**Background**

Tool rooms and job shops mill flats, hexagons and slots, and drill bolt circles, in short runs on milling and drilling machines. They need a super spacer: a hand-turned dividing head with a self-centring chuck. It should step the work from one cut to the next faster than a geared dividing head, with nothing for the operator to count. About 600 are needed a year.

**Goals**

- Index the work in 24 equal steps, and in 2, 3, 4, 6, 8 or 12 steps without counting.
- Keep the steps equal within 30 seconds of arc.
- Let other angles be set by eye to 10 minutes of arc.
- Grip round work from 5 to 180 mm and let 55 mm bar pass through.
- Hold the work against a cutting force of 1.5 kN, and the spindle against a torque of 150 N m, at any angle.
- Need no more than 50 N of hand force to release a step, and 200 N to lock the spindle.

**Constraints**

- It is used with its spindle lying or upright, lined up by 16 mm T-slots and held by M14 T-bolts.
- Lying, the spindle's axis is 149.1 ±0.05 mm above the table, to match the users' tailstocks.
- Upright, it is at most 250 mm tall over the jaws.
- Its mass is at most 60 kg.
- It takes users' soft top jaws with the American tongue and groove: 7.94 mm tongue, 12.7 mm cross tenon, two M10 screws 44.5 mm apart.
- It works among chips and splashing coolant, is turned by hand only, and has no power supply.

# The design

**What 30 seconds of arc allows**

The step error governs the index. At a radius of 85 mm, 30 seconds is 85 × 30 / 206,265 = 0.012 mm. At half that radius only 0.006 mm would be left, less than the play that the moving parts need. So the index plate is as large as the housing allows: 176 mm across.

A worm could give the same angles. But at 40 : 1 each 15 degree step takes 1⅔ turns of a crank, counted on a hole circle, and the brief rules out counting. I choose a direct plate with 24 notches and a sprung plunger.

A round pin with 0.01 mm of play in its hole would alone cost 24 seconds. The plunger therefore has a wedge nose, 10 degrees a side. Its flanks seat with the nose 6 mm deep in a 10 mm notch, so there is no play between nose and notch.

**One plate locates, thin masks choose**

Six more hardened and ground plates would give the other divisions, but each would bring its own error. Instead, one master plate always locates, and a 2 mm spring-steel mask beside it covers the unwanted notches. The mask's rim stands 0.75 mm above the plate's and carries the nose across. Its openings are 2 mm wider than the notches, so it never locates. Two dowels place it and a retainer with three screws covers it.

**Plunger and release**

The spring gives 150 N seated and 208 N drawn back. On the wedge, 150 N / (tan 10° + 0.4 for friction) × 85 mm is about 22 N m, which draws the spindle home.

A torque of 150 N m puts 1.8 kN on the flank, of which 310 N tries to push the plunger out. Friction resists that, but the spindle is still locked for every cut.

A gear of module 1.25 with 20 teeth works in a rack on the plunger. An eccentric pin could also draw it back, but a separate key would then have to keep the nose square; the rack's straight teeth do both. The stroke of 8 mm takes 37 degrees of the lever and lifts the nose 1.25 mm clear of the mask. At 80 mm along the lever the hand feels 208 × 12.5 / 80 = 33 N plus friction.

**A short, wide spindle**

The upright limit decides the bearing. A slim spindle round the 63 mm bore would have a journal of about 83 mm. At one and a half diameters long it needs 125 mm, and the whole would stand 300 mm tall. A plain journal 140 mm across and 43.5 mm long, between two thrust faces, brings it to 219 mm. Plain faces suit hand speed and give the lock solid iron to clamp against.

The journal has 0.01 mm of play and the end float is 0.015 mm. The float is set by grinding a raised seat on the master plate.

**Locking at any angle**

150 N on a knob 60 mm from an M12 screw gives about 6.5 kN. A shoe pressed straight on the journal would hold 6.5 kN × 0.12 × 140 mm = 109 N m, which is too little. So the bronze shoe wedges on a 20 degree ramp in the journal and also pulls the spindle's shoulder against the housing. That adds friction at a radius of about 80 mm, and the estimate rises to 200 N m. The shoe also pushes the spindle sideways through its play, but to the same side at each step.

Free angles are read on a degree ring with a vernier in steps of 5 minutes. With bare lines the whole degrees would have to be counted, which the brief rules out, so a number is engraved every 10 degrees and every fifth line is longer. The numbers' tops point to the chuck, so they read upright when the spindle stands. The ring's three screws sit midway between numbers. The release lever is held down until the lock is on.

**The chuck**

A key turns a 12-tooth bevel pinion, which drives a 72-tooth scroll of 9 mm pitch. At 110 N m on the key I expect about 31 kN of total grip. With friction of 0.15 that holds 4.6 kN.

One-piece jaws would need a second set for large work and couldn't take the users' soft jaws. Two-piece jaws do both: the stepped top jaws are turned round for large diameters.

The chuck's three M10 screws stand on a 190 mm circle. On 180 mm their holes would leave 2.2 mm of iron to the scroll's room; here 7.2 mm remains. In return, chucks made for a 180 mm circle don't fit the flange.

**One housing, two ways to stand**

The iron housing has a foot of 258 × 149 mm for the lying position, and two slotted ears on its flat back for the upright one. Both faces have 16 mm key slots, and two keys move from one to the other. The 18 mm bolt slots take M14 T-bolts. The degree ring overlaps a raised lip with a gutter behind it, and a drain leaves the index room through the sole.

**Making 600 a year**

- **Housing, chuck body, cover, retainer:** sand cast iron, then machined. This asks for draft, fillets and stock; the housing has 1 degree, and 3 mm on its milled front pads and 5 mm on its sole.
- **Spindle:** turned from toughened 42CrMo4 bar and ground. This number doesn't justify forging dies.
- **Master plate, plunger, pinions, jaws:** 16MnCr5, machined, case-hardened, and ground where they fit.
- **Scroll:** 42CrMo4, milled to size and nitrided, which distorts it little, so the spiral needs no grinding.
- **Masks:** laser cut.
- **Shafts, caps and brake parts:** turned, then milled or drilled.
- **Bought:** screws, dowels, spring pin, oilers and ball knob.

**Order of assembly**

1. Chuck: master jaws into the body, then scroll, pinions and their pins, cover, oiler and top jaws.
2. Oiler, shoe pin and vernier on the housing.
3. Spindle with its degree ring from the front; master plate with its dowels from the back.
4. Plunger, spring and cap; then release shaft and lever.
5. Shoe, screw and nut as one group; then hub and handle.
6. Mask and retainer, then the chuck, and the table keys last.

**Check against the brief**

- **Divisions:** met; 24 notches and six masks.
- **Equal steps within 30 seconds:** to be tested. Plunger play of 0.005 mm costs 15 seconds, as the plunger can also tilt in its bore, and plate play of 0.003 mm costs 7, which leaves 8 for the notches, provided that the lock always takes up the journal's play to the same side.
- **Other angles to 10 minutes:** met; the vernier reads 5, and the ring's numbers and longer lines give the whole degrees. The ring's 0.08 mm of play on its seat adds up to 2.6 at a radius of 107 mm, which makes 7.6.
- **Grip from 5 to 180 mm:** met; the jaws close to 2.9 mm and, turned round, reach 214 mm.
- **55 mm bar:** met lying, with a bore of 63 mm; upright, the table ends it.
- **1.5 kN on the work:** to be tested; the estimate is 4.6 kN against slipping, and less for cuts far out from the jaws. How far out 1.5 kN still holds has to be worked out before release.
- **150 N m locked:** to be tested; the estimate is 200 N m at the spindle. Work under about 65 mm across would slip in the jaws before 150 N m.
- **Release within 50 N:** to be tested; about 35 N is expected.
- **Locking within 200 N:** to be tested; 150 N is planned.
- **T-slots and bolts:** met upright, where keys and bolts share one slot. Lying, it is open until the buyer gives the slot spacing of the users' tables: the foot's bolt slots need table slots about 110 to 125 mm to each side of the keyed one; on other tables the foot is clamped on its ledges.
- **Axis at 149.1 ±0.05 mm:** nominal met; the tolerance is inspected on each unit.
- **Upright height:** met; 219 mm of the 250 allowed.
- **Mass:** met; about 50 kg against a limit of 60.
- **Soft jaws:** met; the master jaws have the 7.94 mm tongue, a 12.7 mm cross groove and two M10 threads 44.5 mm apart.
- **Coolant and chips:** to be tested. There are no rubber seals, and the drain works only in the lying position. Upright, coolant has just the 0.5 mm gap round the retainer to leave by; if it collects there, the retainer needs drain holes.

Other trade-offs remain. Spindle and master plate are a ground pair and must be replaced together. The bevel teeth are milled gap by gap, so they run less smoothly than generated ones. With the jaws closed or 45 mm out, only about 52 mm of each guide carries the load instead of about 72 mm, so before a heavy cut on large work the top jaws are turned whichever way keeps the master jaws nearer the middle of their travel.

design.py (build123d, millimetres) builds the pieces and their assembly, and ends with product, the parts list, where each made piece names the folder of its shop programs. Its other words: bodies: what moves as one, the first standing still; joins: how the copies of a body hold; joints: a tree, each at 0 in the pose drawn; stops: copies that meet at the end of a range; couples: gears, screws, belts and cables; followers: pushed along until they touch; springs: their two ends; order: each copy with the way it comes from, and how far; show: about six seconds of the product at work; stands: false if it is held, hung or bolted down; mounted: what a wall, door or bench holds; beside: lies by the product; pushed: stays until it is moved on; carries: the load of its use; yearly: how many are made in a year; spec: the ratings, loads, sizes and flows of such a product. Part 1 of 2:

FILE: design.py
"""Horizontal/vertical super spacer, 24 positions, with a 210 mm three-jaw scroll chuck."""
from math import acos, cos, degrees, pi, radians, sin, tan

from build123d import *

# Pieces on the spindle's axis have z toward the chuck, only the retainer away from it; angles count anticlockwise from 3 o'clock, seen from the front.

CENTRE_HEIGHT, LENGTH, BORE = 149.1, 173, 63
GROUND_FIT, FIT, RING_FIT, SLIP = 0.02, 0.04, 0.08, 0.2  # play of registers, running fits, sliding fits and loose ones
JOURNAL_FIT, PLUNGER_FIT, END_FLOAT = 0.01, 0.005, 0.015  # ground to suit honed bores and scraped faces, for an index within 25 seconds
PLATE_FIT = 0.003  # the spindle's tail is ground to suit its own master plate, in one holding with the journal
THREAD_RELIEF, PRESS = 3, 0.03
PITCH = {3: 0.5, 5: 0.8, 6: 1, 8: 1.25, 10: 1.5, 12: 1.75, 24: 1.5}  # M24 is a fine thread
CAP_HEAD = {3: (5.5, 2.5), 5: (8.5, 4), 8: (13, 6), 10: (16, 8)}  # ISO 4762: head, hexagon
CAP_SCREW = {3: (3.4, 6, 3), 5: (5.5, 10, 5.5), 8: (9, 14, 8.5), 10: (11, 17.5, 10.5)}  # hole, counterbore, its depth

# Housing, from its back face
DRAFT, STOCK, SOLE_STOCK, CAST_ROUND, CAST_FILLET, BOSS_ROUND = 1, 3, 5, 3, 3, 5
DRUM_R, DRUM_H = 108, 71
EAR_X, EAR_T, EAR_SLOPE, EAR_ROUND = 156, 20, 30, 12
PAD_X, PAD_R, PAD_H, BOLT_SLOT = 131, 20, 25, 18  # slots for M14 or M16 T-bolts
PEDESTAL_W, PEDESTAL_H = 174, 64
FOOT_W, FOOT_L, FOOT_T, FOOT_ROUND = 258, 149, 21, 12
FOOT_SLOT_X, FOOT_SLOT_Z, SPOT_D, SPOT_T, SPOT_CLEAR = 108, 85, 34, 17, 8
FOOT_HOLE_X, FOOT_HOLE_Z, FOOT_HOLE_D = 105, 135, 10
LEDGE_X, LEDGE_W, LEDGE_T, LEDGE_L, LEDGE_ROUND, LEDGE_DRAFT, LEDGE_EDGE = 66, 56, 12, 11, 4, 3, 2
RIB_X, RIB_H, RIB_LEAN, RIB_SLOPE, RIB_ROOT = (54.5, 72.5), (29.5, 34), (20, 5), 9, 4  # its inner side, then its outer one
LUG_OUT, LUG_L, LUG_H = 99, 85, 38
POCKET_W, POCKET_T, POCKET_Y, POCKET_H = 100, 22, -117, 45
JOURNAL_D, JOURNAL_MOUTH, THRUST_D, THRUST_Z = 140, 2.5, 156, 32
LIP_D, LIP_H, GUTTER_W, GUTTER_DEPTH = 175.5, 5, 2, 1.5  # the degree ring overlaps this lip, whose gutter leads coolant off
RECESS_D, RECESS_H, STEP_D, STEP_H, DRAIN_D, DRAIN_Z = 184, 35, 196, 11, 6, 28
OILER_ANGLE, OILER_Z, OILER_D, OILER_PRESS, OIL_WAY, CROSS_WAY_AT = 45, 42, 6, 0.025, 4, 74
EYE_Z, EYE_SEAT, EYE_SEAT_D, EYE_TAP = 43, 104, 26, 19  # takes a lifting eye bolt DIN 580 M10
KEY_W, KEY_L, KEY_H, KEY_SLOT, KEY_TAP = 16, 24, 8, 4, 10  # for a T-slot 16
KEY_Z, BACK_KEY_X = (FOOT_L - KEY_L / 2 - 1, KEY_L / 2 + 1), 110
SOLE, THRUST_FRONT = -CENTRE_HEIGHT, DRUM_H + LIP_H
HOUSING_ROOM = [
    (0, 0), (STEP_D / 2, 0), (STEP_D / 2, STEP_H), (RECESS_D / 2, STEP_H), (RECESS_D / 2, RECESS_H), (THRUST_D / 2, RECESS_H),
    (THRUST_D / 2, THRUST_Z + END_FLOAT), (JOURNAL_D / 2, THRUST_Z + END_FLOAT), (JOURNAL_D / 2, THRUST_FRONT, JOURNAL_MOUTH),
    (LIP_D / 2, THRUST_FRONT), (LIP_D / 2, DRUM_H + GUTTER_W), (LIP_D / 2 - GUTTER_DEPTH, DRUM_H + GUTTER_W), (LIP_D / 2 - GUTTER_DEPTH, DRUM_H),
    (DRUM_R, DRUM_H), (DRUM_R, THRUST_FRONT + STOCK), (0, THRUST_FRONT + STOCK),
]

# Spindle, master plate, masks and retainer
FLANGE_T, SEAT_D, SEAT_H, SPIGOT_H, TAIL_D, OIL_GROOVE, OIL_GROOVE_DEPTH = 13, 176, 9, 4.5, 92, 2, 1
PLATE_D, PLATE_T, PLATE_PCD, PLATE_TAP = 176, 14, 112, 12.5
PLATE_SEAT_D, PLATE_SEAT_H = 138, 0.5  # this raised seat is ground down to set the end float, and again to take up wear
DOWEL_D, DOWEL_L, DOWEL_OUT, DOWEL_HOLE, DOWEL_ANGLE, DOWEL_SLIP = 8, 30, 5, 13, 90, 8.1
NOTCHES, NOTCH_W, NOTCH_DEPTH, NOTCH_ROUND, WEDGE = 24, 11, 10, 2.7, 10
MASKS, FITTED_MASK, MASK_D, MASK_T, MASK_WIDER, MASK_PLAY = (2, 3, 4, 6, 8, 12), 6, 177.5, 2, 2, 0.1
RETAINER_T, RETAINER_RIM, RETAINER_HUB, RETAINER_BORE, RETAINER_PCD, RETAINER_TAP = 13, 7.5, 156, 68, 81, 10
PIN_GROOVE_W, PIN_GROOVE_DEPTH = 10, 4
JOURNAL_L, SPINDLE_FACE = THRUST_FRONT - THRUST_Z - PLATE_SEAT_H, SEAT_H + FLANGE_T
TAIL_L = PLATE_SEAT_H + PLATE_T + MASK_T + MASK_PLAY

# Degree ring and vernier
RING_D, RING_T = 214, 13.8
RING_SCREWS, RING_SCREW_Z, RING_SCREW_L = (35, 155, 275), 9, 16  # midway between the ring's numbers
TICK_VEE, TICK_DEPTH, TICK_SHORT, TICK_LONG = 60, 0.12, 3, 5  # lines 0.14 wide, under one step of the vernier
FIGURE_STEP, FIGURE_Z, FIGURE_W, FIGURE_H, FIGURE_PITCH, FIGURE_LINE, FIGURE_DEPTH = 10, 9, 2, 4, 3.2, 0.4, 0.3  # a number every 10 degrees
FIGURE_STROKES = {"a": (0, 2), "b": (1, 1), "c": (1, -1), "d": (0, -2), "e": (-1, -1), "f": (-1, 1), "g": (0, 0)}  # in half widths and quarter heights
FIGURES = ("abcdef", "bc", "abdeg", "abcdg", "bcfg", "acdfg", "acdefg", "abc", "abcdefg", "abcdfg")  # the strokes of 0 to 9
VERNIER_W, VERNIER_L, VERNIER_SEAT, VERNIER_ROUND, VERNIER_SCREW_X, VERNIER_WEB, VERNIER_TAP = 44, 14, 100, 3.5, 16, 2.5, 7
VERNIER_TICKS = [90 + k * 11 / 12 for k in range(-6, 7)]  # reads 5 minutes

# Plunger and release; lengths along the plunger count from the spindle's axis
PLUNGER_ANGLE, PLUNGER_Z, BOSS_W, BOSS_END, BOSS_H, BOSS_TAPER = 205, 24, 38, 166, 42, 12
PLUNGER_D, PLUNGER_L, NOSE_AT, NOSE_L, NOSE_ROUND, STROKE = 20, 64, 82, 15, 4, 8
SPRING_D, SPRING_WIRE, SPRING_SEAT, SPRING_DEPTH, VENT_D = 10, 1.8, 10.5, 45, 3
SPRING_COILS, SPRING_FREE = 27, 90  # 150 N when seated, to draw the spindle home
CAP_D, CAP_T = 30, 8
CAP_THREAD, CAP_TAP, CAP_POCKET, CAP_HOLES, CAP_HOLE_D, CAP_HOLE_DEPTH = 24, 15, 16, 20, 4, 3
RACK_MODULE, RACK_GAPS, RACK_BACKLASH, GEAR_TEETH, GEAR_W, GEAR_AT = 1.25, range(-4, 3), 0.1, 20, 14, 130
SHAFT_D, COLLAR_D, COLLAR_T, LOBE_R, GEAR_PAD_D, GEAR_PAD_H, PIN_D, PIN_ANGLE = 16, 28, 4.5, 21, 30, 44, 4, -45
LEVER_ANGLE, LEVER_L, LEVER_W, LEVER_HUB, LEVER_TOP, LEVER_TIP, LEVER_ROUND, LEVER_NECK = 169, 86, 18, 24, 2.5, 5, 5, 8
CAP_L = BOSS_END - NOSE_AT - PLUNGER_L - STROKE
SPRING_L = SPRING_DEPTH + STROKE + CAP_POCKET
GEAR_R, RACK_LINE = RACK_MODULE * GEAR_TEETH / 2, PLUNGER_D / 2 - RACK_MODULE
GEAR_TOP = PLUNGER_Z + GEAR_W / 2
LEVER_Z = GEAR_PAD_H + SLIP

# Brake: 150 N on the knob holds 200 N m
BRAKE_ANGLE, BRAKE_Z, BRAKE_SEAT, BRAKE_FACE_D, BRAKE_FACE_L, BRAKE_TAP, NUT_T = -35, 50, 105, 31, 15, 14, 4
SHOE_D, SHOE_L, SHOE_SEAT, SHOE_LIFT, SHOE_BITE, TRACK_DEPTH = 22, 28, 22, 0.15, 7, 8
RAMP, RAMP_AT, RAMP_L, RAMP_ROUND, SHOE_PIN_D, SHOE_PIN_L, SHOE_PIN_AT = 20, 1, 9, 2, 4, 6, 82
BRAKE_THREAD, BUTTON_D, BUTTON_T, BUTTON_PLAY, NECK_D, NECK_END, BRAKE_SHANK_L = 12, 9.6, 2.9, 0.1, 7, 6.5, 25
BRAKE_HUB_D, BRAKE_HUB_L, HEX, HEX_L, HEX_HOLE, HEX_HOLE_L, HUB_SCREW_L = 26, 30, 10, 9, 10.2, 10.5, 8
HANDLE_ANGLE, HANDLE_AT, HANDLE_SEAT, HANDLE_FACE_D, HANDLE_D, HANDLE_L = 126, 16.5, 10, 14, 12, 40  # but for its knob
HANDLE_STUD_D, HANDLE_STUD = 10, 20
KNOB_D, KNOB_H, KNOB_THREAD, KNOB_DEPTH = 25, 22.5, 11, 14.5
SHOE_NOSE = JOURNAL_D / 2 - SHOE_BITE
BRAKE_AT = SHOE_NOSE + SHOE_LIFT + SHOE_SEAT

# Chuck; depths count from its face
CHUCK_D, CHUCK_T, CHUCK_EDGE, BOLT_PCD = 210, 75, 1, 190
JAW_ANGLES, BOLT_ANGLE, PINION_ANGLES = (90, 210, 330), 60, (270, 30, 150)
CHUCK_OILER_R, CHUCK_OILER_ANGLE, CHUCK_OILER_D = 47, 150, 10
REGISTER_D, REGISTER_H, ROOM_D = 165, 5, 164.6  # the recess for the spindle, and the fine bore behind it that centres the scroll
FLOOR, HUB_D, HUB_END, COVER_PCD, COVER_TAP = 22, 88, 60, 76, 10
WAY_W, WAY_NECK, WAY_RIB, WAY_DEPTH = 25, 17, (4, 16), 27.5
COVER_T, SKIRT_D, SKIRT_SLOT, SCROLL_PLAY, SCROLL_FLOAT = 3.5, 106, 15, 0.03, 0.2
SCROLL_HUB, SCROLL_PITCH, SPIRAL_W, SPIRAL_H, SPIRAL_START, SPIRAL_ARCS = 16, 9, 4.4, 5, 47.5, 21
BEVEL_MODULE, SCROLL_TEETH, PINION_TEETH, BEVEL_ANGLE, BEVEL_BACKLASH = 2.25, 72, 12, 25, 0.3
BEVEL_ADDENDUM, BEVEL_SHIFT, BEVEL_CLEAR, BEVEL_W = 0.9, 0.15, 0.2, 24  # stub teeth, in modules; face width
PINION_Z, PINION_D, PINION_HEAD, PINION_WAIST, PINION_NECK, PINION_FIT = 50, 32, (84, 103.5), 18, 13, 0.06
PILOT_D, PILOT_END, SQUARE, SQUARE_L, SQUARE_HOLE, SQUARE_HOLE_L = 10, 37, 11, 13, 11.2, 16
GROOVE_AT, GROOVE_W, GROOVE_D, KEEPER_OFFSET = 94, 5.2, 25, 15.2
KEEPER_HEAD, KEEPER_HEAD_H, KEEPER_THREAD_L, KEEPER_D, KEEPER_L, KEEPER_SLOT, KEEPER_SUNK = 9, 4, 8, 4.8, 26, (1.5, 1.5), 4.5
SCROLL_D = ROOM_D - SCROLL_PLAY  # its rim is ground to suit its own body
BEVEL_R, PINION_R = BEVEL_MODULE * SCROLL_TEETH / 2, BEVEL_MODULE * PINION_TEETH / 2
PINION_TIP = PINION_R + (BEVEL_ADDENDUM + BEVEL_SHIFT) * BEVEL_MODULE
SCROLL_TIP = PINION_R - (BEVEL_ADDENDUM - BEVEL_SHIFT) * BEVEL_MODULE
APEX, BEVEL_CUT = FLOOR - PINION_Z, (BEVEL_R - BEVEL_W - 1, BEVEL_R + 2)

# Jaws; lengths count from the top jaw's nose, heights from the joint between the two
JAW_AT, JAW_OPEN, JAW_LIFT = 27, 45, 4  # the joint stands clear of the face, for the cross tenon of a standard top jaw
JAW_W, JAW_L, JAW_STEPS, JAW_RISERS, JAW_ARC = 30, 82, (42, 30, 18), (22.5, 52.5), 65
JAW_LANDS, LAND_DROP, RELIEF_W, RELIEF_DEPTH = (43, 74), 1.5, 4.5, 1.5
NOSE_W, NOSE_BEVEL, HEEL_W, SERRATION_PITCH, SERRATION_W, SERRATION_DEPTH = 5, 30, 13, 3.5, 1, 0.8
JAW_SCREWS, JAW_SEAT, JAW_TAP, TONGUE_GAP = (20, 64.5), 7.5, 15, 12
TONGUE_W, TENON_W, TONGUE_H, JOINT_DEPTH = 7.94, 12.7, 3, 3.5  # American standard tongue and groove
MASTER_FROM, MASTER_TO = 2, 80
JAW_TEETH, TOOTH_W, TOOTH_H, TOOTH_R = 8, 4.35, 5, (82, 44)  # hollow and round flank suit the spiral's two ends
MASTER_T, TENON_AT = JAW_LIFT + FLOOR - SLIP, sum(JAW_SCREWS) / 2
TOOTH_OFFSET = SCROLL_PITCH / (2 * pi)

# Chuck key
WRENCH_D, WRENCH_L, WRENCH_NOSE, WRENCH_BAR_AT, BAR_D, BAR_L = 20, 160, 15, 145, 12, 220
SPARES_AT, WRENCH_AT = 285, 365

LOW, HIGH = (Align.CENTER, Align.CENTER, Align.MIN), (Align.CENTER, Align.CENTER, Align.MAX)


def polar(radius, angle, centre=(0, 0)):
    return centre[0] + radius * cos(radians(angle)), centre[1] + radius * sin(radians(angle))


def slope(angle):
    return tan(radians(angle))


def radial(angle, radius, z):
    """A place whose z points away from the axis and whose y points to the front."""
    return Plane((*polar(radius, angle), z), (*polar(1, angle + 90), 0), (*polar(1, angle), 0)).location


def chamfered(points):
    """The corners (r, z) of a turned section; a third number is a chamfer."""
    corners = []
    for before, (r, z, *size), after in zip(points[-1:] + points, points, points[1:] + points[:1]):
        for other in (before, after) if size else ():
            corners.append(tuple(Vector(r, z) + Vector(other[0] - r, other[1] - z).normalized() * size[0])[:2])
        corners += [] if size else [(r, z)]
    return corners


def turned(points):
    with BuildPart() as body:
        with BuildSketch(Plane.XZ):
            Polygon(*chamfered(points), align=None)
        revolve()
    return body.part


def blind_hole(d, depth):
    Cylinder(d / 2, depth, align=HIGH, mode=Mode.SUBTRACT)


def drilled_hole(d, depth):
    """With the drill's point."""
    add(turned([(0, 0), (d / 2, 0), (d / 2, -depth), (0, -depth - 0.3 * d)]), mode=Mode.SUBTRACT)


def tapped_hole(size, depth):
    blind_hole(size, depth)
    blind_hole(size - PITCH[size], depth + 3 * PITCH[size])


def screw_hole(size, sunk=None):
    hole, bore, depth = CAP_SCREW[size]
    CounterBoreHole(hole / 2, bore / 2, sunk or depth)


def tooth_space(pitch_r, pressure_angle, width, root_r, tip_r):
    """The space between two involute teeth, on +x; width is taken on the pitch circle."""
    base_r = pitch_r * cos(radians(pressure_angle))

    def half_angle(r):
        roll, at_pitch = acos(min(base_r / r, 1)), radians(pressure_angle)
        return degrees(width / 2 / pitch_r + tan(roll) - roll - tan(at_pitch) + at_pitch)

    with BuildSketch() as space:
        with BuildLine():
            root, base, middle, tip = (polar(r, half_angle(r)) for r in (root_r, base_r, (base_r + tip_r) / 2, tip_r))
            Polyline((root_r, 0), root, base)
            ThreePointArc(base, middle, tip)
            Line(tip, (tip_r + 1, 0))
            mirror(about=Plane.XZ)
        make_face()
    return space.sketch


# ---------------------------------------------------------------- housing

GEAR_CENTRE = polar(GEAR_R + RACK_LINE, PLUNGER_ANGLE + 90, polar(GEAR_AT, PLUNGER_ANGLE))
CROSS_WAY, SHOE_PIN = polar(CROSS_WAY_AT, OILER_ANGLE), polar(SHOE_PIN_AT, BRAKE_ANGLE)


def drafted(sketch, height, edge=0):
    """A block of the casting, from the parting up to a height."""
    with BuildPart() as block:
        extrude(sketch.moved(Pos(0, 0, -STOCK)), height + STOCK, dir=(0, 0, 1), taper=DRAFT)
        if edge:
            fillet(block.edges().group_by(Axis.Z)[-1], edge)
    return block.part


def make_rib():
    """It rises toward the pedestal, and its top falls toward the middle, under the chuck."""
    with BuildPart() as rib:
        for z in (PEDESTAL_H - 2 * CAST_ROUND, FOOT_L - LEDGE_L / 2):
            back = FOOT_L - LEDGE_L - z
            top = [(x + side * back * slope(DRAFT), h + back * slope(RIB_SLOPE), side * slope(lean)) for x, h, lean, side in zip(RIB_X, RIB_H, RIB_LEAN, (-1, 1))]
            with BuildSketch(Plane.XY.offset(z)), Locations((0, SOLE)):
                Polygon(*[(x, h) for x, h, _ in top[::-1]], *[(x + (h - LEDGE_T) * lean, LEDGE_T) for x, h, lean in top], align=None)
        loft(ruled=True)
        fillet(rib.edges().filter_by(lambda e: e.center().Y > SOLE + FOOT_T and e.length > RIB_X[1]), CAST_ROUND)
    return rib.part


def make_ledge_recess():
    """Room for a table clamp; its wall is also the end of the rib."""
    with BuildPart() as recess:
        with BuildSketch(Plane.XY.offset(FOOT_L - LEDGE_L)), Locations((LEDGE_X, SOLE + LEDGE_T)):
            RectangleRounded(LEDGE_W, 2 * FOOT_T, LEDGE_ROUND, align=(Align.CENTER, Align.MIN))
        extrude(amount=LEDGE_L + STOCK, taper=-LEDGE_DRAFT)
        fillet(recess.edges().group_by(Axis.Z)[0], CAST_FILLET)
    return recess.part


def make_foot():
    rib, recess = make_rib(), make_ledge_recess()
    with BuildSketch() as section, Locations((0, SOLE - SOLE_STOCK)):
        Rectangle(FOOT_W + 2 * STOCK * slope(DRAFT), FOOT_T + SOLE_STOCK, align=(Align.CENTER, Align.MIN))
    with BuildPart() as foot:
        add(drafted(section.sketch, FOOT_L))
        fillet(foot.edges().group_by(Axis.Z)[-1].sort_by(SortBy.LENGTH)[:2], FOOT_ROUND)
        fillet(foot.faces().sort_by(Axis.Y)[-1].edges().filter_by(lambda e: e.center().Z > 0), CAST_ROUND)
        add([rib, rib.mirror(Plane.YZ)])
        fillet(foot.edges(Select.NEW).filter_by(lambda e: e.length > RIB_X[1]), RIB_ROOT)
        add([recess, recess.mirror(Plane.YZ)], mode=Mode.SUBTRACT)
        fillet(foot.edges(Select.NEW), LEDGE_EDGE)
    return foot.part


def pad_outlines():
    with BuildSketch() as pads, PolarLocations(PAD_X, 2):
        Circle(PAD_R)
        Rectangle(EAR_X - PAD_X, 2 * PAD_R, align=(Align.MIN, Align.CENTER))
    return pads.sketch


def make_housing_casting():
    """The outside as cast, with stock on the faces that are milled."""
    with BuildSketch() as pedestal, Locations((0, SOLE + FOOT_T / 2)):
        Rectangle(PEDESTAL_W, DRUM_R, align=(Align.CENTER, Align.MIN))
    with BuildSketch() as boss:
        end, root = BOSS_END + STOCK, RECESS_D / 2
        Polygon((root, -BOSS_W / 2 - (end - root) * slope(BOSS_TAPER)), (end, -BOSS_W / 2), (end, BOSS_W / 2), (root, BOSS_W / 2), align=None)
        with Locations((GEAR_AT, GEAR_R + RACK_LINE)):
            Circle(LOBE_R)
            Rectangle(GEAR_AT - root, 2 * LOBE_R, align=(Align.MAX, Align.CENTER))
        fillet(boss.vertices().filter_by(lambda v: v.X > GEAR_AT + 1), CAST_ROUND)
    with BuildSketch() as ears:
        upper = [(EAR_X, DRUM_R / cos(radians(EAR_SLOPE)) - EAR_X * slope(EAR_SLOPE)), polar(DRUM_R - 0.3, 90 - EAR_SLOPE)]
        right = [(x, -y) for x, y in upper[::-1]] + upper
        Polygon(*right, *[(-x, -y) for x, y in right], align=None)
        fillet(ears.vertices().filter_by(lambda v: abs(v.X) > DRUM_R), EAR_ROUND)
    with BuildSketch() as lug:
        RectangleRounded(LUG_OUT, LUG_L, BOSS_ROUND, align=Align.MIN)
    blocks = [
        drafted(ears.sketch, EAR_T, CAST_ROUND), drafted(Rot(Z=PLUNGER_ANGLE) * boss.sketch, BOSS_H, CAST_ROUND),
        drafted(pedestal.sketch, PEDESTAL_H, CAST_ROUND), make_foot(), drafted(Rot(Z=90 + EAR_SLOPE) * lug.sketch, LUG_H, CAST_ROUND),
    ]
    drum = drafted(Circle(DRUM_R), THRUST_FRONT + STOCK)
    pads = [drafted(pad_outlines(), PAD_H + STOCK), drafted(Pos(GEAR_CENTRE) * Circle(GEAR_PAD_D / 2), GEAR_PAD_H + STOCK)]
    with BuildPart() as casting:
        add(drum)
        for block in blocks:
            add(block)
            fillet(casting.edges(Select.NEW).filter_by(lambda e: e.center().Z > 0.1 - STOCK), CAST_FILLET)
        add(pads)
    return casting.part


def make_housing_pocket():
    """The cored pocket under the drum."""
    with BuildSketch() as mouth, Locations((0, POCKET_Y)):
        RectangleRounded(POCKET_W, POCKET_T, BOSS_ROUND)
    return drafted(mouth.sketch, POCKET_H, CAST_ROUND)


def vernier_seat():
    with BuildSketch() as seat, Locations((0, VERNIER_SEAT)):
        RectangleRounded(VERNIER_W, VERNIER_W / 2, VERNIER_ROUND, align=(Align.CENTER, Align.MIN))
    return seat.sketch


def make_housing():
    casting, pocket, pads, seat = make_housing_casting(), make_housing_pocket(), pad_outlines(), vernier_seat()
    back, sole = Plane.XY.reverse(), Plane((0, SOLE, 0), (1, 0, 0), (0, -1, 0))
    with BuildPart() as housing:
        add(casting)
        add(pocket, mode=Mode.SUBTRACT)
        split(bisect_by=Plane.XY)
        split(bisect_by=sole, keep=Keep.BOTTOM)
        # front faces
        extrude(pads.moved(Pos(0, 0, PAD_H)), STOCK, dir=(0, 0, 1), mode=Mode.SUBTRACT)
        with Locations((*GEAR_CENTRE, GEAR_PAD_H + STOCK)):
            blind_hole(GEAR_PAD_D, STOCK)
            blind_hole(SHAFT_D, GEAR_PAD_H)
        extrude(seat.moved(Pos(0, 0, DRUM_H)), -VERNIER_L, mode=Mode.SUBTRACT)
        # lip, journal, recess for the master plate and the retainer, and the release gear's pocket
        add(turned(HOUSING_ROOM), mode=Mode.SUBTRACT)
        with Locations(GEAR_CENTRE):
            Cylinder(COLLAR_D / 2, GEAR_TOP + SLIP, align=LOW, mode=Mode.SUBTRACT)
        # ears and back
        with BuildSketch(), PolarLocations(EAR_X, 2):
            SlotCenterToCenter(2 * (EAR_X - PAD_X), BOLT_SLOT)
        extrude(amount=PAD_H, mode=Mode.SUBTRACT)
        Box(2 * EAR_X, KEY_W, KEY_SLOT, align=LOW, mode=Mode.SUBTRACT)
        with Locations(back.offset(-KEY_SLOT)), PolarLocations(BACK_KEY_X, 2):
            tapped_hole(5, KEY_TAP)
        # foot
        for side in (-1, 1):
            for width, start, depth in ((BOLT_SLOT, 0, FOOT_T), (SPOT_D, SPOT_T, SPOT_CLEAR)):
                with BuildSketch(sole.offset(-start)), Locations((side * FOOT_W / 2, FOOT_SLOT_Z)):
                    SlotCenterToCenter(FOOT_W - 2 * FOOT_SLOT_X, width)
                extrude(amount=-depth, mode=Mode.SUBTRACT)
        with Locations(sole):
            with Locations((FOOT_HOLE_X, FOOT_HOLE_Z), (-FOOT_HOLE_X, FOOT_HOLE_Z)):
                blind_hole(FOOT_HOLE_D, FOOT_T)
            Box(KEY_W, FOOT_L, KEY_SLOT, align=(Align.CENTER, Align.MIN, Align.MAX), mode=Mode.SUBTRACT)
            with Locations(*[(0, z, -KEY_SLOT) for z in KEY_Z]):
                blind_hole(5, KEY_TAP)
                blind_hole(5 - PITCH[5], FOOT_T)
            with Locations((0, DRAIN_Z)):
                blind_hole(DRAIN_D, CENTRE_HEIGHT - RECESS_D / 2 + 1)
        # radial bores: plunger, brake, oiler, eye bolt, vernier screws
        with Locations(radial(PLUNGER_ANGLE, BOSS_END, PLUNGER_Z)):
            Box(2 * BOSS_W, 2 * BOSS_H + 2 * STOCK, STOCK, align=LOW, mode=Mode.SUBTRACT)
            tapped_hole(CAP_THREAD, CAP_TAP)
            blind_hole(PLUNGER_D, BOSS_END - RECESS_D / 2 + 2)
        with Locations(radial(BRAKE_ANGLE, BRAKE_SEAT, BRAKE_Z)):
            Cylinder(BRAKE_FACE_D / 2, BRAKE_FACE_L, align=LOW, mode=Mode.SUBTRACT)
            tapped_hole(CAP_THREAD, BRAKE_TAP)
            blind_hole(SHOE_D, BRAKE_SEAT - JOURNAL_D / 2 + 2)
        with Locations((*SHOE_PIN, BRAKE_Z)):
            blind_hole(SHOE_PIN_D, BRAKE_Z - RECESS_H)
        with Locations(radial(OILER_ANGLE, DRUM_R, OILER_Z)):
            drilled_hole(OILER_D, OILER_D + 1)
            blind_hole(OIL_WAY, DRUM_R - JOURNAL_D / 2 + 1)
        with Locations((*CROSS_WAY, THRUST_FRONT)):  # takes oil to both thrust faces and, by the mouth's chamfer, to the front land
            blind_hole(OIL_WAY, THRUST_FRONT - THRUST_Z)
        with Locations(radial(90, EYE_SEAT, EYE_Z)):
            Cylinder(EYE_SEAT_D / 2, 2 * STOCK, align=LOW, mode=Mode.SUBTRACT)
            tapped_hole(10, EYE_TAP)
        with Locations(radial(90, VERNIER_SEAT, DRUM_H - VERNIER_L / 2)), PolarLocations(VERNIER_SCREW_X, 2):
            tapped_hole(3, VERNIER_TAP)
    return housing.part


def make_table_key():
    with BuildPart() as key:
        Box(KEY_W - GROUND_FIT, KEY_L, KEY_H, align=HIGH)
        chamfer(key.edges().filter_by(Axis.Z), 1)
        screw_hole(5)
    return key.part


# ---------------------------------------------------------------- spindle

SPINDLE = [
    (BORE / 2, -JOURNAL_L - TAIL_L, 1), ((TAIL_D - PLATE_FIT) / 2, -JOURNAL_L - TAIL_L, 0.5), ((TAIL_D - PLATE_FIT) / 2, -JOURNAL_L),
    ((JOURNAL_D - JOURNAL_FIT) / 2, -JOURNAL_L, 1), ((JOURNAL_D - JOURNAL_FIT) / 2, 0), ((SEAT_D - RING_FIT) / 2, 0, 0.5), ((SEAT_D - RING_FIT) / 2, SEAT_H),
    (CHUCK_D / 2, SEAT_H, 0.5), (CHUCK_D / 2, SPINDLE_FACE, 0.5), ((REGISTER_D - GROUND_FIT) / 2, SPINDLE_FACE),
    ((REGISTER_D - GROUND_FIT) / 2, SPINDLE_FACE + SPIGOT_H, 1), (BORE / 2, SPINDLE_FACE + SPIGOT_H, 0.5),
]
TRACK_FRONT = BRAKE_Z - THRUST_FRONT + SHOE_D / 2 + 0.5
TRACK_RAMP = [(JOURNAL_D / 2 - depth, BRAKE_Z - THRUST_FRONT + RAMP_AT + (depth - SHOE_BITE) * slope(RAMP)) for depth in (-1, TRACK_DEPTH)]


def make_spindle():
    """The brake shoe wedges on the ramp of a track in the journal and draws the shoulder against the housing."""
    with BuildPart() as spindle:
        add(turned(SPINDLE))
        with BuildSketch(Plane.XZ):
            Polygon(*TRACK_RAMP[::-1], *[(r, TRACK_FRONT) for r, _ in TRACK_RAMP], align=None)
            with Locations((JOURNAL_D / 2, OILER_Z - THRUST_FRONT)):
                Rectangle(2 * OIL_GROOVE_DEPTH, OIL_GROOVE)
        revolve(mode=Mode.SUBTRACT)
        with Locations((0, 0, SPINDLE_FACE)), PolarLocations(BOLT_PCD / 2, 3, BOLT_ANGLE):
            blind_hole(10, FLANGE_T)
        with Locations(Plane.XY.offset(-JOURNAL_L).reverse()):
            with PolarLocations(PLATE_PCD / 2, 6, -PLUNGER_ANGLE):
                tapped_hole(8, PLATE_TAP)
            with PolarLocations(PLATE_PCD / 2, 2, -PLUNGER_ANGLE - DOWEL_ANGLE):
                blind_hole(DOWEL_SLIP, DOWEL_HOLE)
            with Locations((0, 0, TAIL_L)), PolarLocations(RETAINER_PCD / 2, 3):
                tapped_hole(5, RETAINER_TAP)
    return spindle.part


def notch_width(radius):
    return NOTCH_W - 2 * (PLATE_D / 2 - radius) * slope(WEDGE)


def notch(extra=0):
    """A tapered notch in the rim, on +x."""
    with BuildSketch() as gap:
        root, mouth = PLATE_D / 2 - NOTCH_DEPTH, PLATE_D / 2 + NOTCH_DEPTH
        Polygon(*[(r, side * (notch_width(r) + extra) / 2) for r, side in ((root, 1), (root, -1), (mouth, -1), (mouth, 1))], align=None)
        fillet(gap.vertices().group_by(Axis.X)[0], NOTCH_ROUND)
    return gap.sketch


PLATE = [
    (TAIL_D / 2, PLATE_SEAT_H, 0.5), (PLATE_SEAT_D / 2, PLATE_SEAT_H), (PLATE_SEAT_D / 2, 0),
    (PLATE_D / 2, 0, 0.5), (PLATE_D / 2, -PLATE_T, 0.5), (TAIL_D / 2, -PLATE_T, 0.5),
]


def make_master_plate():
    """z = 0 is the face that runs on the housing."""
    gap = notch()
    with BuildPart() as plate:
        add(turned(PLATE))
        with BuildSketch():
            with PolarLocations(0, NOTCHES):
                add(gap)
            with PolarLocations(PLATE_PCD / 2, 2, DOWEL_ANGLE):
                Circle(DOWEL_D / 2)
        extrude(amount=PLATE_T, both=True, mode=Mode.SUBTRACT)
        with Locations(Plane.XY.offset(-PLATE_T).reverse()), PolarLocations(PLATE_PCD / 2, 6):
            screw_hole(8)
    return plate.part


def make_mask(divisions):
    """Its rim stands above the master plate's and carries the plunger over the shut notches."""
    gap = notch(MASK_WIDER)
    with BuildPart() as mask:
        with BuildSketch():
            Circle(MASK_D / 2)
            Circle(TAIL_D / 2 + SLIP, mode=Mode.SUBTRACT)
            with PolarLocations(0, divisions):
                add(gap, mode=Mode.SUBTRACT)
            with PolarLocations(PLATE_PCD / 2, 2, DOWEL_ANGLE):
                Circle(DOWEL_D / 2 + SLIP, mode=Mode.SUBTRACT)
        extrude(amount=MASK_T)
    return mask.part


RETAINER = [
    (RETAINER_BORE / 2, 0, 0.5), (STEP_D / 2 - 0.5, 0, 0.5), (STEP_D / 2 - 0.5, -RETAINER_RIM),
    (RETAINER_HUB / 2, -RETAINER_RIM), (RETAINER_HUB / 2, -RETAINER_T), (RETAINER_BORE / 2, -RETAINER_T),
]


def make_retainer():
    """z = 0 is the outer face; a ring groove clears the dowels, whichever way round it goes on."""
    with BuildPart() as retainer:
        add(turned(RETAINER))
        with PolarLocations(RETAINER_PCD / 2, 3):
            screw_hole(5)
        with BuildSketch(Plane.XZ), Locations((PLATE_PCD / 2, -RETAINER_T)):
            Rectangle(PIN_GROOVE_W, 2 * PIN_GROOVE_DEPTH)
        revolve(mode=Mode.SUBTRACT)
    return retainer.part


RING = [(SEAT_D / 2, 0, 0.5), (RING_D / 2, 0), (RING_D / 2, RING_T, 1), (SEAT_D / 2, RING_T, 0.5)]
TICK_R = RING_D / 2 - TICK_DEPTH


def tick():
    """The vee of an engraved line, on +x."""
    with BuildSketch() as vee:
        Polygon((TICK_R, 0), *[polar(0.5, side * TICK_VEE / 2, (TICK_R, 0)) for side in (-1, 1)], align=None)
    return vee.sketch


def number_strokes(number):
    """The middles of a number's straight strokes: the level ones and the upright ones."""
    digits, level, upright = str(number), [], []
    for k, digit in enumerate(digits):
        middle = (k - (len(digits) - 1) / 2) * FIGURE_PITCH
        for x, y in [FIGURE_STROKES[name] for name in FIGURES[int(digit)]]:
            (upright if x else level).append((middle + x * FIGURE_W / 2, y * FIGURE_H / 4))
    return level, upright


def make_degree_ring():
    short, long = (extrude(tick(), length) for length in (TICK_SHORT, TICK_LONG))
    with BuildPart() as ring:
        add(turned(RING))
        with Locations(*[radial(angle, RING_D / 2, RING_SCREW_Z) for angle in RING_SCREWS]):
            blind_hole(5, (RING_D - SEAT_D) / 2 + 1)
        for angle in range(0, 360, FIGURE_STEP):  # numbers, with their tops toward the chuck
            level, upright = number_strokes(angle)
            with BuildSketch(radial(angle, RING_D / 2 - FIGURE_DEPTH, FIGURE_Z)):
                with Locations(*level):
                    Rectangle(FIGURE_W + FIGURE_LINE, FIGURE_LINE)
                with Locations(*upright):
                    Rectangle(FIGURE_LINE, FIGURE_H / 2 + FIGURE_LINE)
        extrude(amount=1, mode=Mode.SUBTRACT)
        add([Rot(Z=angle) * (short if angle % 5 else long) for angle in range(360)], mode=Mode.SUBTRACT)
    return ring.part


def vernier_outline():
    seat = vernier_seat()
    with BuildSketch() as outline:
        offset(seat, -SLIP / 2)
        Circle(RING_D / 2, mode=Mode.INTERSECT)
    return outline.sketch


def make_vernier():
    """z = 0 is the edge that faces the ring."""
    outline, vee = vernier_outline(), tick()
    with BuildPart() as vernier:
        extrude(outline, -VERNIER_L)
        for angles, length in ((VERNIER_TICKS, TICK_SHORT), (VERNIER_TICKS[::6], TICK_LONG)):
            with BuildSketch(), Locations(*[Rot(Z=angle) for angle in angles]):
                add(vee)
            extrude(amount=-length, mode=Mode.SUBTRACT)
        with Locations(radial(90, RING_D / 2, -VERNIER_L / 2)), PolarLocations(VERNIER_SCREW_X, 2):
            screw_hole(3, RING_D / 2 - VERNIER_SEAT - VERNIER_WEB)
    return vernier.part


# ---------------------------------------------------------------- plunger and release

PLUNGER = [(0, 0), ((PLUNGER_D - PLUNGER_FIT) / 2, 0, 1), ((PLUNGER_D - PLUNGER_FIT) / 2, PLUNGER_L, 0.5), (0, PLUNGER_L)]
RACK_AT = [GEAR_AT - NOSE_AT + k * pi * RACK_MODULE for k in RACK_GAPS]


def nose_flat():
    """What is cut away beside the plunger's wedge; its flank matches the notch's."""
    with BuildSketch() as flat:
        flank = [(notch_width(NOSE_AT + z) / 2, z) for z in (NOSE_L, -NOSE_L)]
        Polygon(*flank, (PLUNGER_D, -NOSE_L), (PLUNGER_D, NOSE_L), align=None)
        fillet(flat.vertices().sort_by_distance(flank[0])[0], NOSE_ROUND)
    return flat.sketch


def make_plunger():
    """z runs from the nose to the spring; the rack faces +x."""
    flat = nose_flat()
    with BuildPart() as plunger:
        add(turned(PLUNGER))
        with BuildSketch(Plane.XZ):
            add(flat)
            mirror(about=Plane.YZ)
            mouth = pi * RACK_MODULE / 2 + RACK_BACKLASH + 2 * RACK_MODULE * slope(20)
            with Locations(*[(PLUNGER_D / 2, z) for z in RACK_AT]):
                Trapezoid(mouth, 2.25 * RACK_MODULE, 70, rotation=90, align=(Align.CENTER, Align.MIN))
        extrude(amount=PLUNGER_D, both=True, mode=Mode.SUBTRACT)
        with Locations((0, 0, PLUNGER_L)):
            blind_hole(SPRING_SEAT, SPRING_DEPTH)
            blind_hole(VENT_D, PLUNGER_L)  # lets air and oil out of the spring's room
    return plunger.part


def make_plunger_spring():
    return turned([(SPRING_D / 2 - SPRING_WIRE, 0), (SPRING_D / 2, 0), (SPRING_D / 2, SPRING_L), (SPRING_D / 2 - SPRING_WIRE, SPRING_L)])


def plug_section(head):
    root = CAP_THREAD / 2 - 1.2
    return [(0, -CAP_L), (CAP_THREAD / 2, -CAP_L, 1.2), (CAP_THREAD / 2, -THREAD_RELIEF), (root, -THREAD_RELIEF), (root, 0), (CAP_D / 2, 0), (CAP_D / 2, head, 1), (0, head)]


def plug(head):
    """A screwed plug with holes for a pin spanner."""
    with BuildPart() as body:
        add(turned(plug_section(head)))
        with Locations((0, 0, head)), PolarLocations(CAP_HOLES / 2, 2):
            blind_hole(CAP_HOLE_D, CAP_HOLE_DEPTH)
    return body.part


def make_plunger_cap():
    body = plug(CAP_T)
    with BuildPart() as cap:
        add(body)
        with Locations(Plane.XY.offset(-CAP_L).reverse()):
            blind_hole(SPRING_SEAT, CAP_POCKET)
    return cap.part


SHAFT = [
    (0, 0.5), ((COLLAR_D - FIT) / 2, 0.5, 0.5), ((COLLAR_D - FIT) / 2, COLLAR_T), (SHAFT_D / 2, COLLAR_T), (SHAFT_D / 2, GEAR_TOP - GEAR_W),
    (GEAR_R + RACK_MODULE, GEAR_TOP - GEAR_W), (GEAR_R + RACK_MODULE, GEAR_TOP), ((SHAFT_D - FIT) / 2, GEAR_TOP),
    ((SHAFT_D - FIT) / 2, LEVER_Z + LEVER_W, 0.5), (0, LEVER_Z + LEVER_W),
]


def make_release_shaft():
    """z = 0 is the housing's back."""
    space = tooth_space(GEAR_R, 20, pi * RACK_MODULE / 2 + RACK_BACKLASH, GEAR_R - 1.25 * RACK_MODULE, GEAR_R + RACK_MODULE)
    with BuildPart() as shaft:
        add(turned(SHAFT))
        with BuildSketch(Plane.XY.offset(GEAR_TOP)), PolarLocations(0, GEAR_TEETH, 180 / GEAR_TEETH):
            add(space)
        extrude(amount=-GEAR_W, mode=Mode.SUBTRACT)
        with Locations(radial(PIN_ANGLE, 0, LEVER_Z + LEVER_W / 2)):
            Cylinder(PIN_D / 2, SHAFT_D, mode=Mode.SUBTRACT)
    return shaft.part


LEVER_CORNER = Vector(LEVER_L, LEVER_TOP + LEVER_TIP)
LEVER_TANGENT = degrees(acos(LEVER_L / LEVER_CORNER.length) + acos(LEVER_HUB / 2 / LEVER_CORNER.length))


def lever_outline():
    with BuildSketch() as outline:
        Circle(LEVER_HUB / 2)
        Polygon((0, LEVER_TOP), (LEVER_L, LEVER_TOP), (LEVER_L, LEVER_TOP + LEVER_TIP), polar(LEVER_HUB / 2, LEVER_TANGENT), align=None)
        fillet(outline.vertices().filter_by(lambda v: abs(v.Y - LEVER_TOP) < 0.1 and v.X < LEVER_HUB), LEVER_NECK)
    return outline.sketch


def make_release_lever():
    outline = lever_outline()
    with BuildPart() as lever:
        extrude(outline, LEVER_W)
        fillet(lever.edges().filter_by(Axis.Y).group_by(Axis.X)[-1], LEVER_ROUND)
        Hole(SHAFT_D / 2)
        with Locations(radial(PIN_ANGLE, 0, LEVER_W / 2)):
            Hole(PIN_D / 2)
    return lever.part


# ---------------------------------------------------------------- brake

SHOE = [(0, 0), ((SHOE_D - FIT) / 2, 0, 0.5), ((SHOE_D - FIT) / 2, SHOE_L, 0.5), (0, SHOE_L)]
KEYWAY_W, KEYWAY_FLOOR = SHOE_PIN_D + SLIP, RECESS_H + SHOE_PIN_L + SLIP - BRAKE_Z


def shoe_ramp(z):
    """The y of the shoe's ramp, z behind its nose."""
    return RAMP_AT - z * slope(RAMP)


def make_brake_shoe():
    """z = 0 is the nose; its ramp faces the back and is cut to the cone of the spindle's track."""
    with BuildPart() as shoe:
        add(turned(SHOE))
        with BuildSketch(Plane.YZ) as cut:
            Polygon((shoe_ramp(-2), -2), (shoe_ramp(RAMP_L), RAMP_L), (-SHOE_D, RAMP_L), (-SHOE_D, -2), align=None)
            fillet(cut.vertices().sort_by_distance((shoe_ramp(RAMP_L), RAMP_L))[0], RAMP_ROUND)
        revolve(axis=Axis((0, 0, -SHOE_NOSE), (0, 1, 0)), mode=Mode.SUBTRACT)
        with Locations((0, KEYWAY_FLOOR, 0)):  # keyway
            Box(KEYWAY_W, SHOE_D, SHOE_L, align=(Align.CENTER, Align.MAX, Align.MIN), mode=Mode.SUBTRACT)
        with Locations((0, 0, SHOE_SEAT)):  # T-slot for the screw's button
            Box(SHOE_D, BUTTON_D + 2 * SLIP, BUTTON_T + BUTTON_PLAY, align=LOW, mode=Mode.SUBTRACT)
            Box(SHOE_D, NECK_D + 2 * SLIP, SHOE_L, align=LOW, mode=Mode.SUBTRACT)
    return shoe.part


def make_brake_nut():
    body = plug(NUT_T)
    with BuildPart() as nut:
        add(body)
        Hole(BRAKE_THREAD / 2)
    return nut.part


BRAKE_SCREW = [
    (0, 0), (BUTTON_D / 2, 0, 0.3), (BUTTON_D / 2, BUTTON_T), (NECK_D / 2, BUTTON_T), (NECK_D / 2, NECK_END),
    (BRAKE_THREAD / 2, NECK_END, 1.2), (BRAKE_THREAD / 2, BRAKE_SHANK_L), (0, BRAKE_SHANK_L),
]
STEM_L = HEX_L - 0.5


def make_brake_screw():
    with BuildPart() as screw:
        add(turned(BRAKE_SCREW))
        with BuildSketch(Plane.XY.offset(BRAKE_SHANK_L)):
            RegularPolygon((HEX - RING_FIT) / 2, 6, major_radius=False)
        extrude(amount=STEM_L)
    return screw.part


BRAKE_HUB = [(HEX_HOLE / 2, 0), (BRAKE_HUB_D / 2, 0, 0.5), (BRAKE_HUB_D / 2, BRAKE_HUB_L, 1.5), (0, BRAKE_HUB_L), (0, HEX_HOLE_L), (HEX_HOLE / 2, HEX_HOLE_L)]


def make_brake_hub():
    """It goes on the screw's hexagon in six ways, so that the handle locks where it has room."""
    with BuildPart() as hub:
        add(turned(BRAKE_HUB))
        with BuildSketch():
            RegularPolygon(HEX / 2, 6, major_radius=False)
        extrude(amount=HEX_L, mode=Mode.SUBTRACT)
        with Locations(radial(0, HANDLE_SEAT, HANDLE_AT)):
            Cylinder(HANDLE_FACE_D / 2, BRAKE_HUB_D, align=LOW, mode=Mode.SUBTRACT)
            blind_hole(HANDLE_STUD_D, BRAKE_HUB_D)
        with Locations(radial(-90, BRAKE_HUB_D / 2, HEX_L / 2)):
            blind_hole(5, BRAKE_HUB_D / 2)
    return hub.part


HANDLE = [
    (0, -HANDLE_STUD), ((HANDLE_STUD_D + PRESS) / 2, -HANDLE_STUD, 1), ((HANDLE_STUD_D + PRESS) / 2, 0), (HANDLE_D / 2, 0), (HANDLE_D / 2, HANDLE_L),
    (3, HANDLE_L), (3, HANDLE_L + THREAD_RELIEF), (4, HANDLE_L + THREAD_RELIEF), (4, HANDLE_L + KNOB_THREAD, 1), (0, HANDLE_L + KNOB_THREAD),
]


def make_brake_handle():
    return turned(HANDLE)


# ---------------------------------------------------------------- chuck

CHUCK_BODY = [
    (BORE / 2, 0, 0.5), (CHUCK_D / 2, 0, CHUCK_EDGE), (CHUCK_D / 2, -CHUCK_T, 0.5), (REGISTER_D / 2, -CHUCK_T, 0.5),
    (REGISTER_D / 2, 2 * REGISTER_H - CHUCK_T), (ROOM_D / 2, 2 * REGISTER_H - CHUCK_T), (ROOM_D / 2, -FLOOR),
    ((HUB_D - SLIP) / 2, -FLOOR), ((HUB_D - SLIP) / 2, -HUB_END), (BORE / 2, -HUB_END, 0.5),
]
KEEPERS = [polar(KEEPER_OFFSET, angle + 90, polar(GROOVE_AT, angle)) for angle in PINION_ANGLES]


def make_chuck_body():
    """z = 0 is the face."""
    with BuildPart() as body:
        add(turned(CHUCK_BODY))
        with BuildSketch(*[radial(angle, 0, 0) for angle in JAW_ANGLES]):  # guideways
            Rectangle(WAY_W, WAY_RIB[0], align=(Align.CENTER, Align.MAX))
            Rectangle(WAY_NECK, WAY_DEPTH, align=(Align.CENTER, Align.MAX))
            with Locations((0, -WAY_RIB[1])):
                Rectangle(WAY_W + 2 * SLIP, WAY_DEPTH - WAY_RIB[1], align=(Align.CENTER, Align.MAX))
        extrude(amount=CHUCK_D / 2, mode=Mode.SUBTRACT)
        with PolarLocations(BOLT_PCD / 2, 3, BOLT_ANGLE):
            screw_hole(10)
        with Locations(polar(CHUCK_OILER_R, CHUCK_OILER_ANGLE)):
            drilled_hole(CHUCK_OILER_D, CHUCK_OILER_D + 1)
            blind_hole(OIL_WAY, FLOOR)
        with Locations(*[radial(angle, CHUCK_D / 2, -PINION_Z) for angle in PINION_ANGLES]):
            blind_hole(PINION_D, CHUCK_D / 2 - BEVEL_R + 2)
            blind_hole(PILOT_D, CHUCK_D / 2 - PILOT_END + 1)
        with Locations(Plane.XY.offset(-HUB_END).reverse()), PolarLocations(COVER_PCD / 2, 3, -JAW_ANGLES[0]):
            tapped_hole(5, COVER_TAP)
        with Locations(*[Location((x, y, -CHUCK_T), (180, 0, 0)) for x, y in KEEPERS]):
            blind_hole(KEEPER_HEAD + 1, KEEPER_SUNK)
            blind_hole(6, KEEPER_SUNK + KEEPER_THREAD_L + 2)
            blind_hole(6 - PITCH[6], KEEPER_SUNK + KEEPER_L + 1)
    return body.part


def spiral_arc(k):
    """Centre and radius of the k-th sixth of a turn, along the middle of the scroll's rib."""
    step = SCROLL_PITCH / 6
    return polar(step, 60 * k + 120), SPIRAL_START + k * step


SCROLL = [
    (HUB_D / 2, -SPIRAL_H), (SCROLL_D / 2, -SPIRAL_H), (SCROLL_D / 2, APEX + SCROLL_TIP * SCROLL_D / 2 / BEVEL_R),
    (BEVEL_R - BEVEL_W, APEX + SCROLL_TIP * (1 - BEVEL_W / BEVEL_R)), (BEVEL_R - BEVEL_W, -SCROLL_HUB), (HUB_D / 2, -SCROLL_HUB),
]
PINION_TOOTH = BEVEL_MODULE * (pi / 2 + 2 * BEVEL_SHIFT * slope(BEVEL_ANGLE))
SCROLL_ROOT, PINION_ROOT = PINION_TIP + BEVEL_CLEAR * BEVEL_MODULE, SCROLL_TIP - BEVEL_CLEAR * BEVEL_MODULE


def scroll_flank(y):
    """Half the width of a gap between the scroll's teeth, y away from the pinion's axis."""
    return (PINION_TOOTH + BEVEL_BACKLASH / 2) / 2 - (y - PINION_R) * slope(BEVEL_ANGLE), y


def make_scroll():
    """z = 0 is the top of the spiral; the bevel teeth are on the back."""
    flank = [scroll_flank(SCROLL_TIP - 1), scroll_flank(SCROLL_ROOT)]
    space = radial(0, 0, APEX) * ConvexPolyhedron([Vector(side * x, y, BEVEL_R) * z / BEVEL_R for x, y in flank for side in (-1, 1) for z in BEVEL_CUT])
    with BuildPart() as scroll:
        add(turned(SCROLL))
        with PolarLocations(0, SCROLL_TEETH, PINION_ANGLES[0]):
            add(space, mode=Mode.SUBTRACT)
        with BuildSketch():
            with BuildLine():
                for k in range(SPIRAL_ARCS):
                    CenterArc(*spiral_arc(k), 60 * k, 60)
                offset(amount=SPIRAL_W / 2)
            make_face()
        extrude(amount=-SPIRAL_H)
    return scroll.part


PINION = [
    (0, PILOT_END), ((PILOT_D - PINION_FIT) / 2, PILOT_END, 0.5), ((PILOT_D - PINION_FIT) / 2, HUB_D / 2 + SLIP), (PINION_NECK / 2, HUB_D / 2 + SLIP),
    (PINION_NECK / 2, BEVEL_R - BEVEL_W), (PINION_TIP * (1 - BEVEL_W / BEVEL_R), BEVEL_R - BEVEL_W), (PINION_TIP, BEVEL_R),
    (PINION_WAIST / 2, BEVEL_R), (PINION_WAIST / 2, PINION_HEAD[0]), ((PINION_D - PINION_FIT) / 2, PINION_HEAD[0]),
    ((PINION_D - PINION_FIT) / 2, GROOVE_AT - GROOVE_W / 2), (GROOVE_D / 2, GROOVE_AT - GROOVE_W / 2), (GROOVE_D / 2, GROOVE_AT + GROOVE_W / 2),
    ((PINION_D - PINION_FIT) / 2, GROOVE_AT + GROOVE_W / 2), ((PINION_D - PINION_FIT) / 2, PINION_HEAD[1], 1), (0, PINION_HEAD[1]),
]


def pinion_gap():
    return tooth_space(PINION_R, BEVEL_ANGLE, pi * BEVEL_MODULE - PINION_TOOTH + BEVEL_BACKLASH / 2, PINION_ROOT, PINION_TIP + 0.2)


def make_pinion():
    """The origin is the apex of its cone, on the chuck's axis."""
    space = loft([Pos(Z=z) * scale(pinion_gap(), z / BEVEL_R, about=(0, 0, 0)) for z in BEVEL_CUT], ruled=True)
    with BuildPart() as pinion:
        add(turned(PINION))
        with PolarLocations(0, PINION_TEETH, 180 / PINION_TEETH):
            add(space, mode=Mode.SUBTRACT)
        with Locations((0, 0, PINION_HEAD[1])):
            blind_hole(SQUARE_HOLE, SQUARE_HOLE_L)
            Box(SQUARE, SQUARE, SQUARE_L, align=HIGH, mode=Mode.SUBTRACT)
    return pinion.part


KEEPER = [
    (0, -KEEPER_L), (KEEPER_D / 2, -KEEPER_L, 0.5), (KEEPER_D / 2, -KEEPER_THREAD_L), (3, 0.6 - KEEPER_THREAD_L), (3, -2), (KEEPER_D / 2 - 0.1, -2),
    (KEEPER_D / 2 - 0.1, 0), (KEEPER_HEAD / 2, 0), (KEEPER_HEAD / 2, KEEPER_HEAD_H), (0, KEEPER_HEAD_H),
]


def make_pinion_pin():
    with BuildPart() as pin:
        add(turned(KEEPER))
        with Locations((0, 0, KEEPER_HEAD_H)):
            Box(KEEPER_HEAD, *KEEPER_SLOT, align=HIGH, mode=Mode.SUBTRACT)
    return pin.part


COVER_H, SKIRT_H = CHUCK_T - REGISTER_H - HUB_END, HUB_END - FLOOR - SCROLL_HUB - SCROLL_FLOAT
COVER = [
    (BORE / 2, -COVER_H), (REGISTER_D / 2 - SLIP, -COVER_H), (REGISTER_D / 2 - SLIP, COVER_T - COVER_H), (SKIRT_D / 2, COVER_T - COVER_H),
    (SKIRT_D / 2, SKIRT_H), (HUB_D / 2 + SLIP, SKIRT_H), (HUB_D / 2 + SLIP, 0), (BORE / 2, 0, 0.5),
]

def make_chuck_cover():
    """z = 0 seats on the hub; the skirt keeps the scroll down and is slotted for the pinions."""
    with BuildPart() as cover:
        add(turned(COVER))
        with Locations(*[radial(angle, HUB_D / 2 - 1, 0) for angle in PINION_ANGLES]):
            Box(SKIRT_SLOT, SKIRT_H, SKIRT_D / 2, align=(Align.CENTER, Align.MIN, Align.MIN), mode=Mode.SUBTRACT)
        with Locations(Plane.XY.offset(-COVER_H).reverse()), PolarLocations(COVER_PCD / 2, 3, -JAW_ANGLES[0]):
            screw_hole(5)
    return cover.part


def pointed(start, width):
    """The corners of a jaw's pointed end."""
    side = start + (width - NOSE_W) / 2 * slope(NOSE_BEVEL)
    return [(side, width / 2), (start, NOSE_W / 2), (start, -NOSE_W / 2), (side, -width / 2)]


def first_tooth(number):
    """Each jaw's teeth lie a third of a pitch further out than those of the jaw before."""
    return spiral_arc(JAW_ANGLES[number - 1] // 60)[1] - 1.5 * SCROLL_PITCH - JAW_AT


MASTER_W = WAY_W - FIT
MASTER = [*pointed(MASTER_FROM, MASTER_W), (MASTER_TO, -MASTER_W / 2), (MASTER_TO, MASTER_W / 2)]
MASTER_GROOVE = (-JAW_LIFT - WAY_RIB[0] + FIT / 2, -JAW_LIFT - WAY_RIB[1] - FIT / 2)
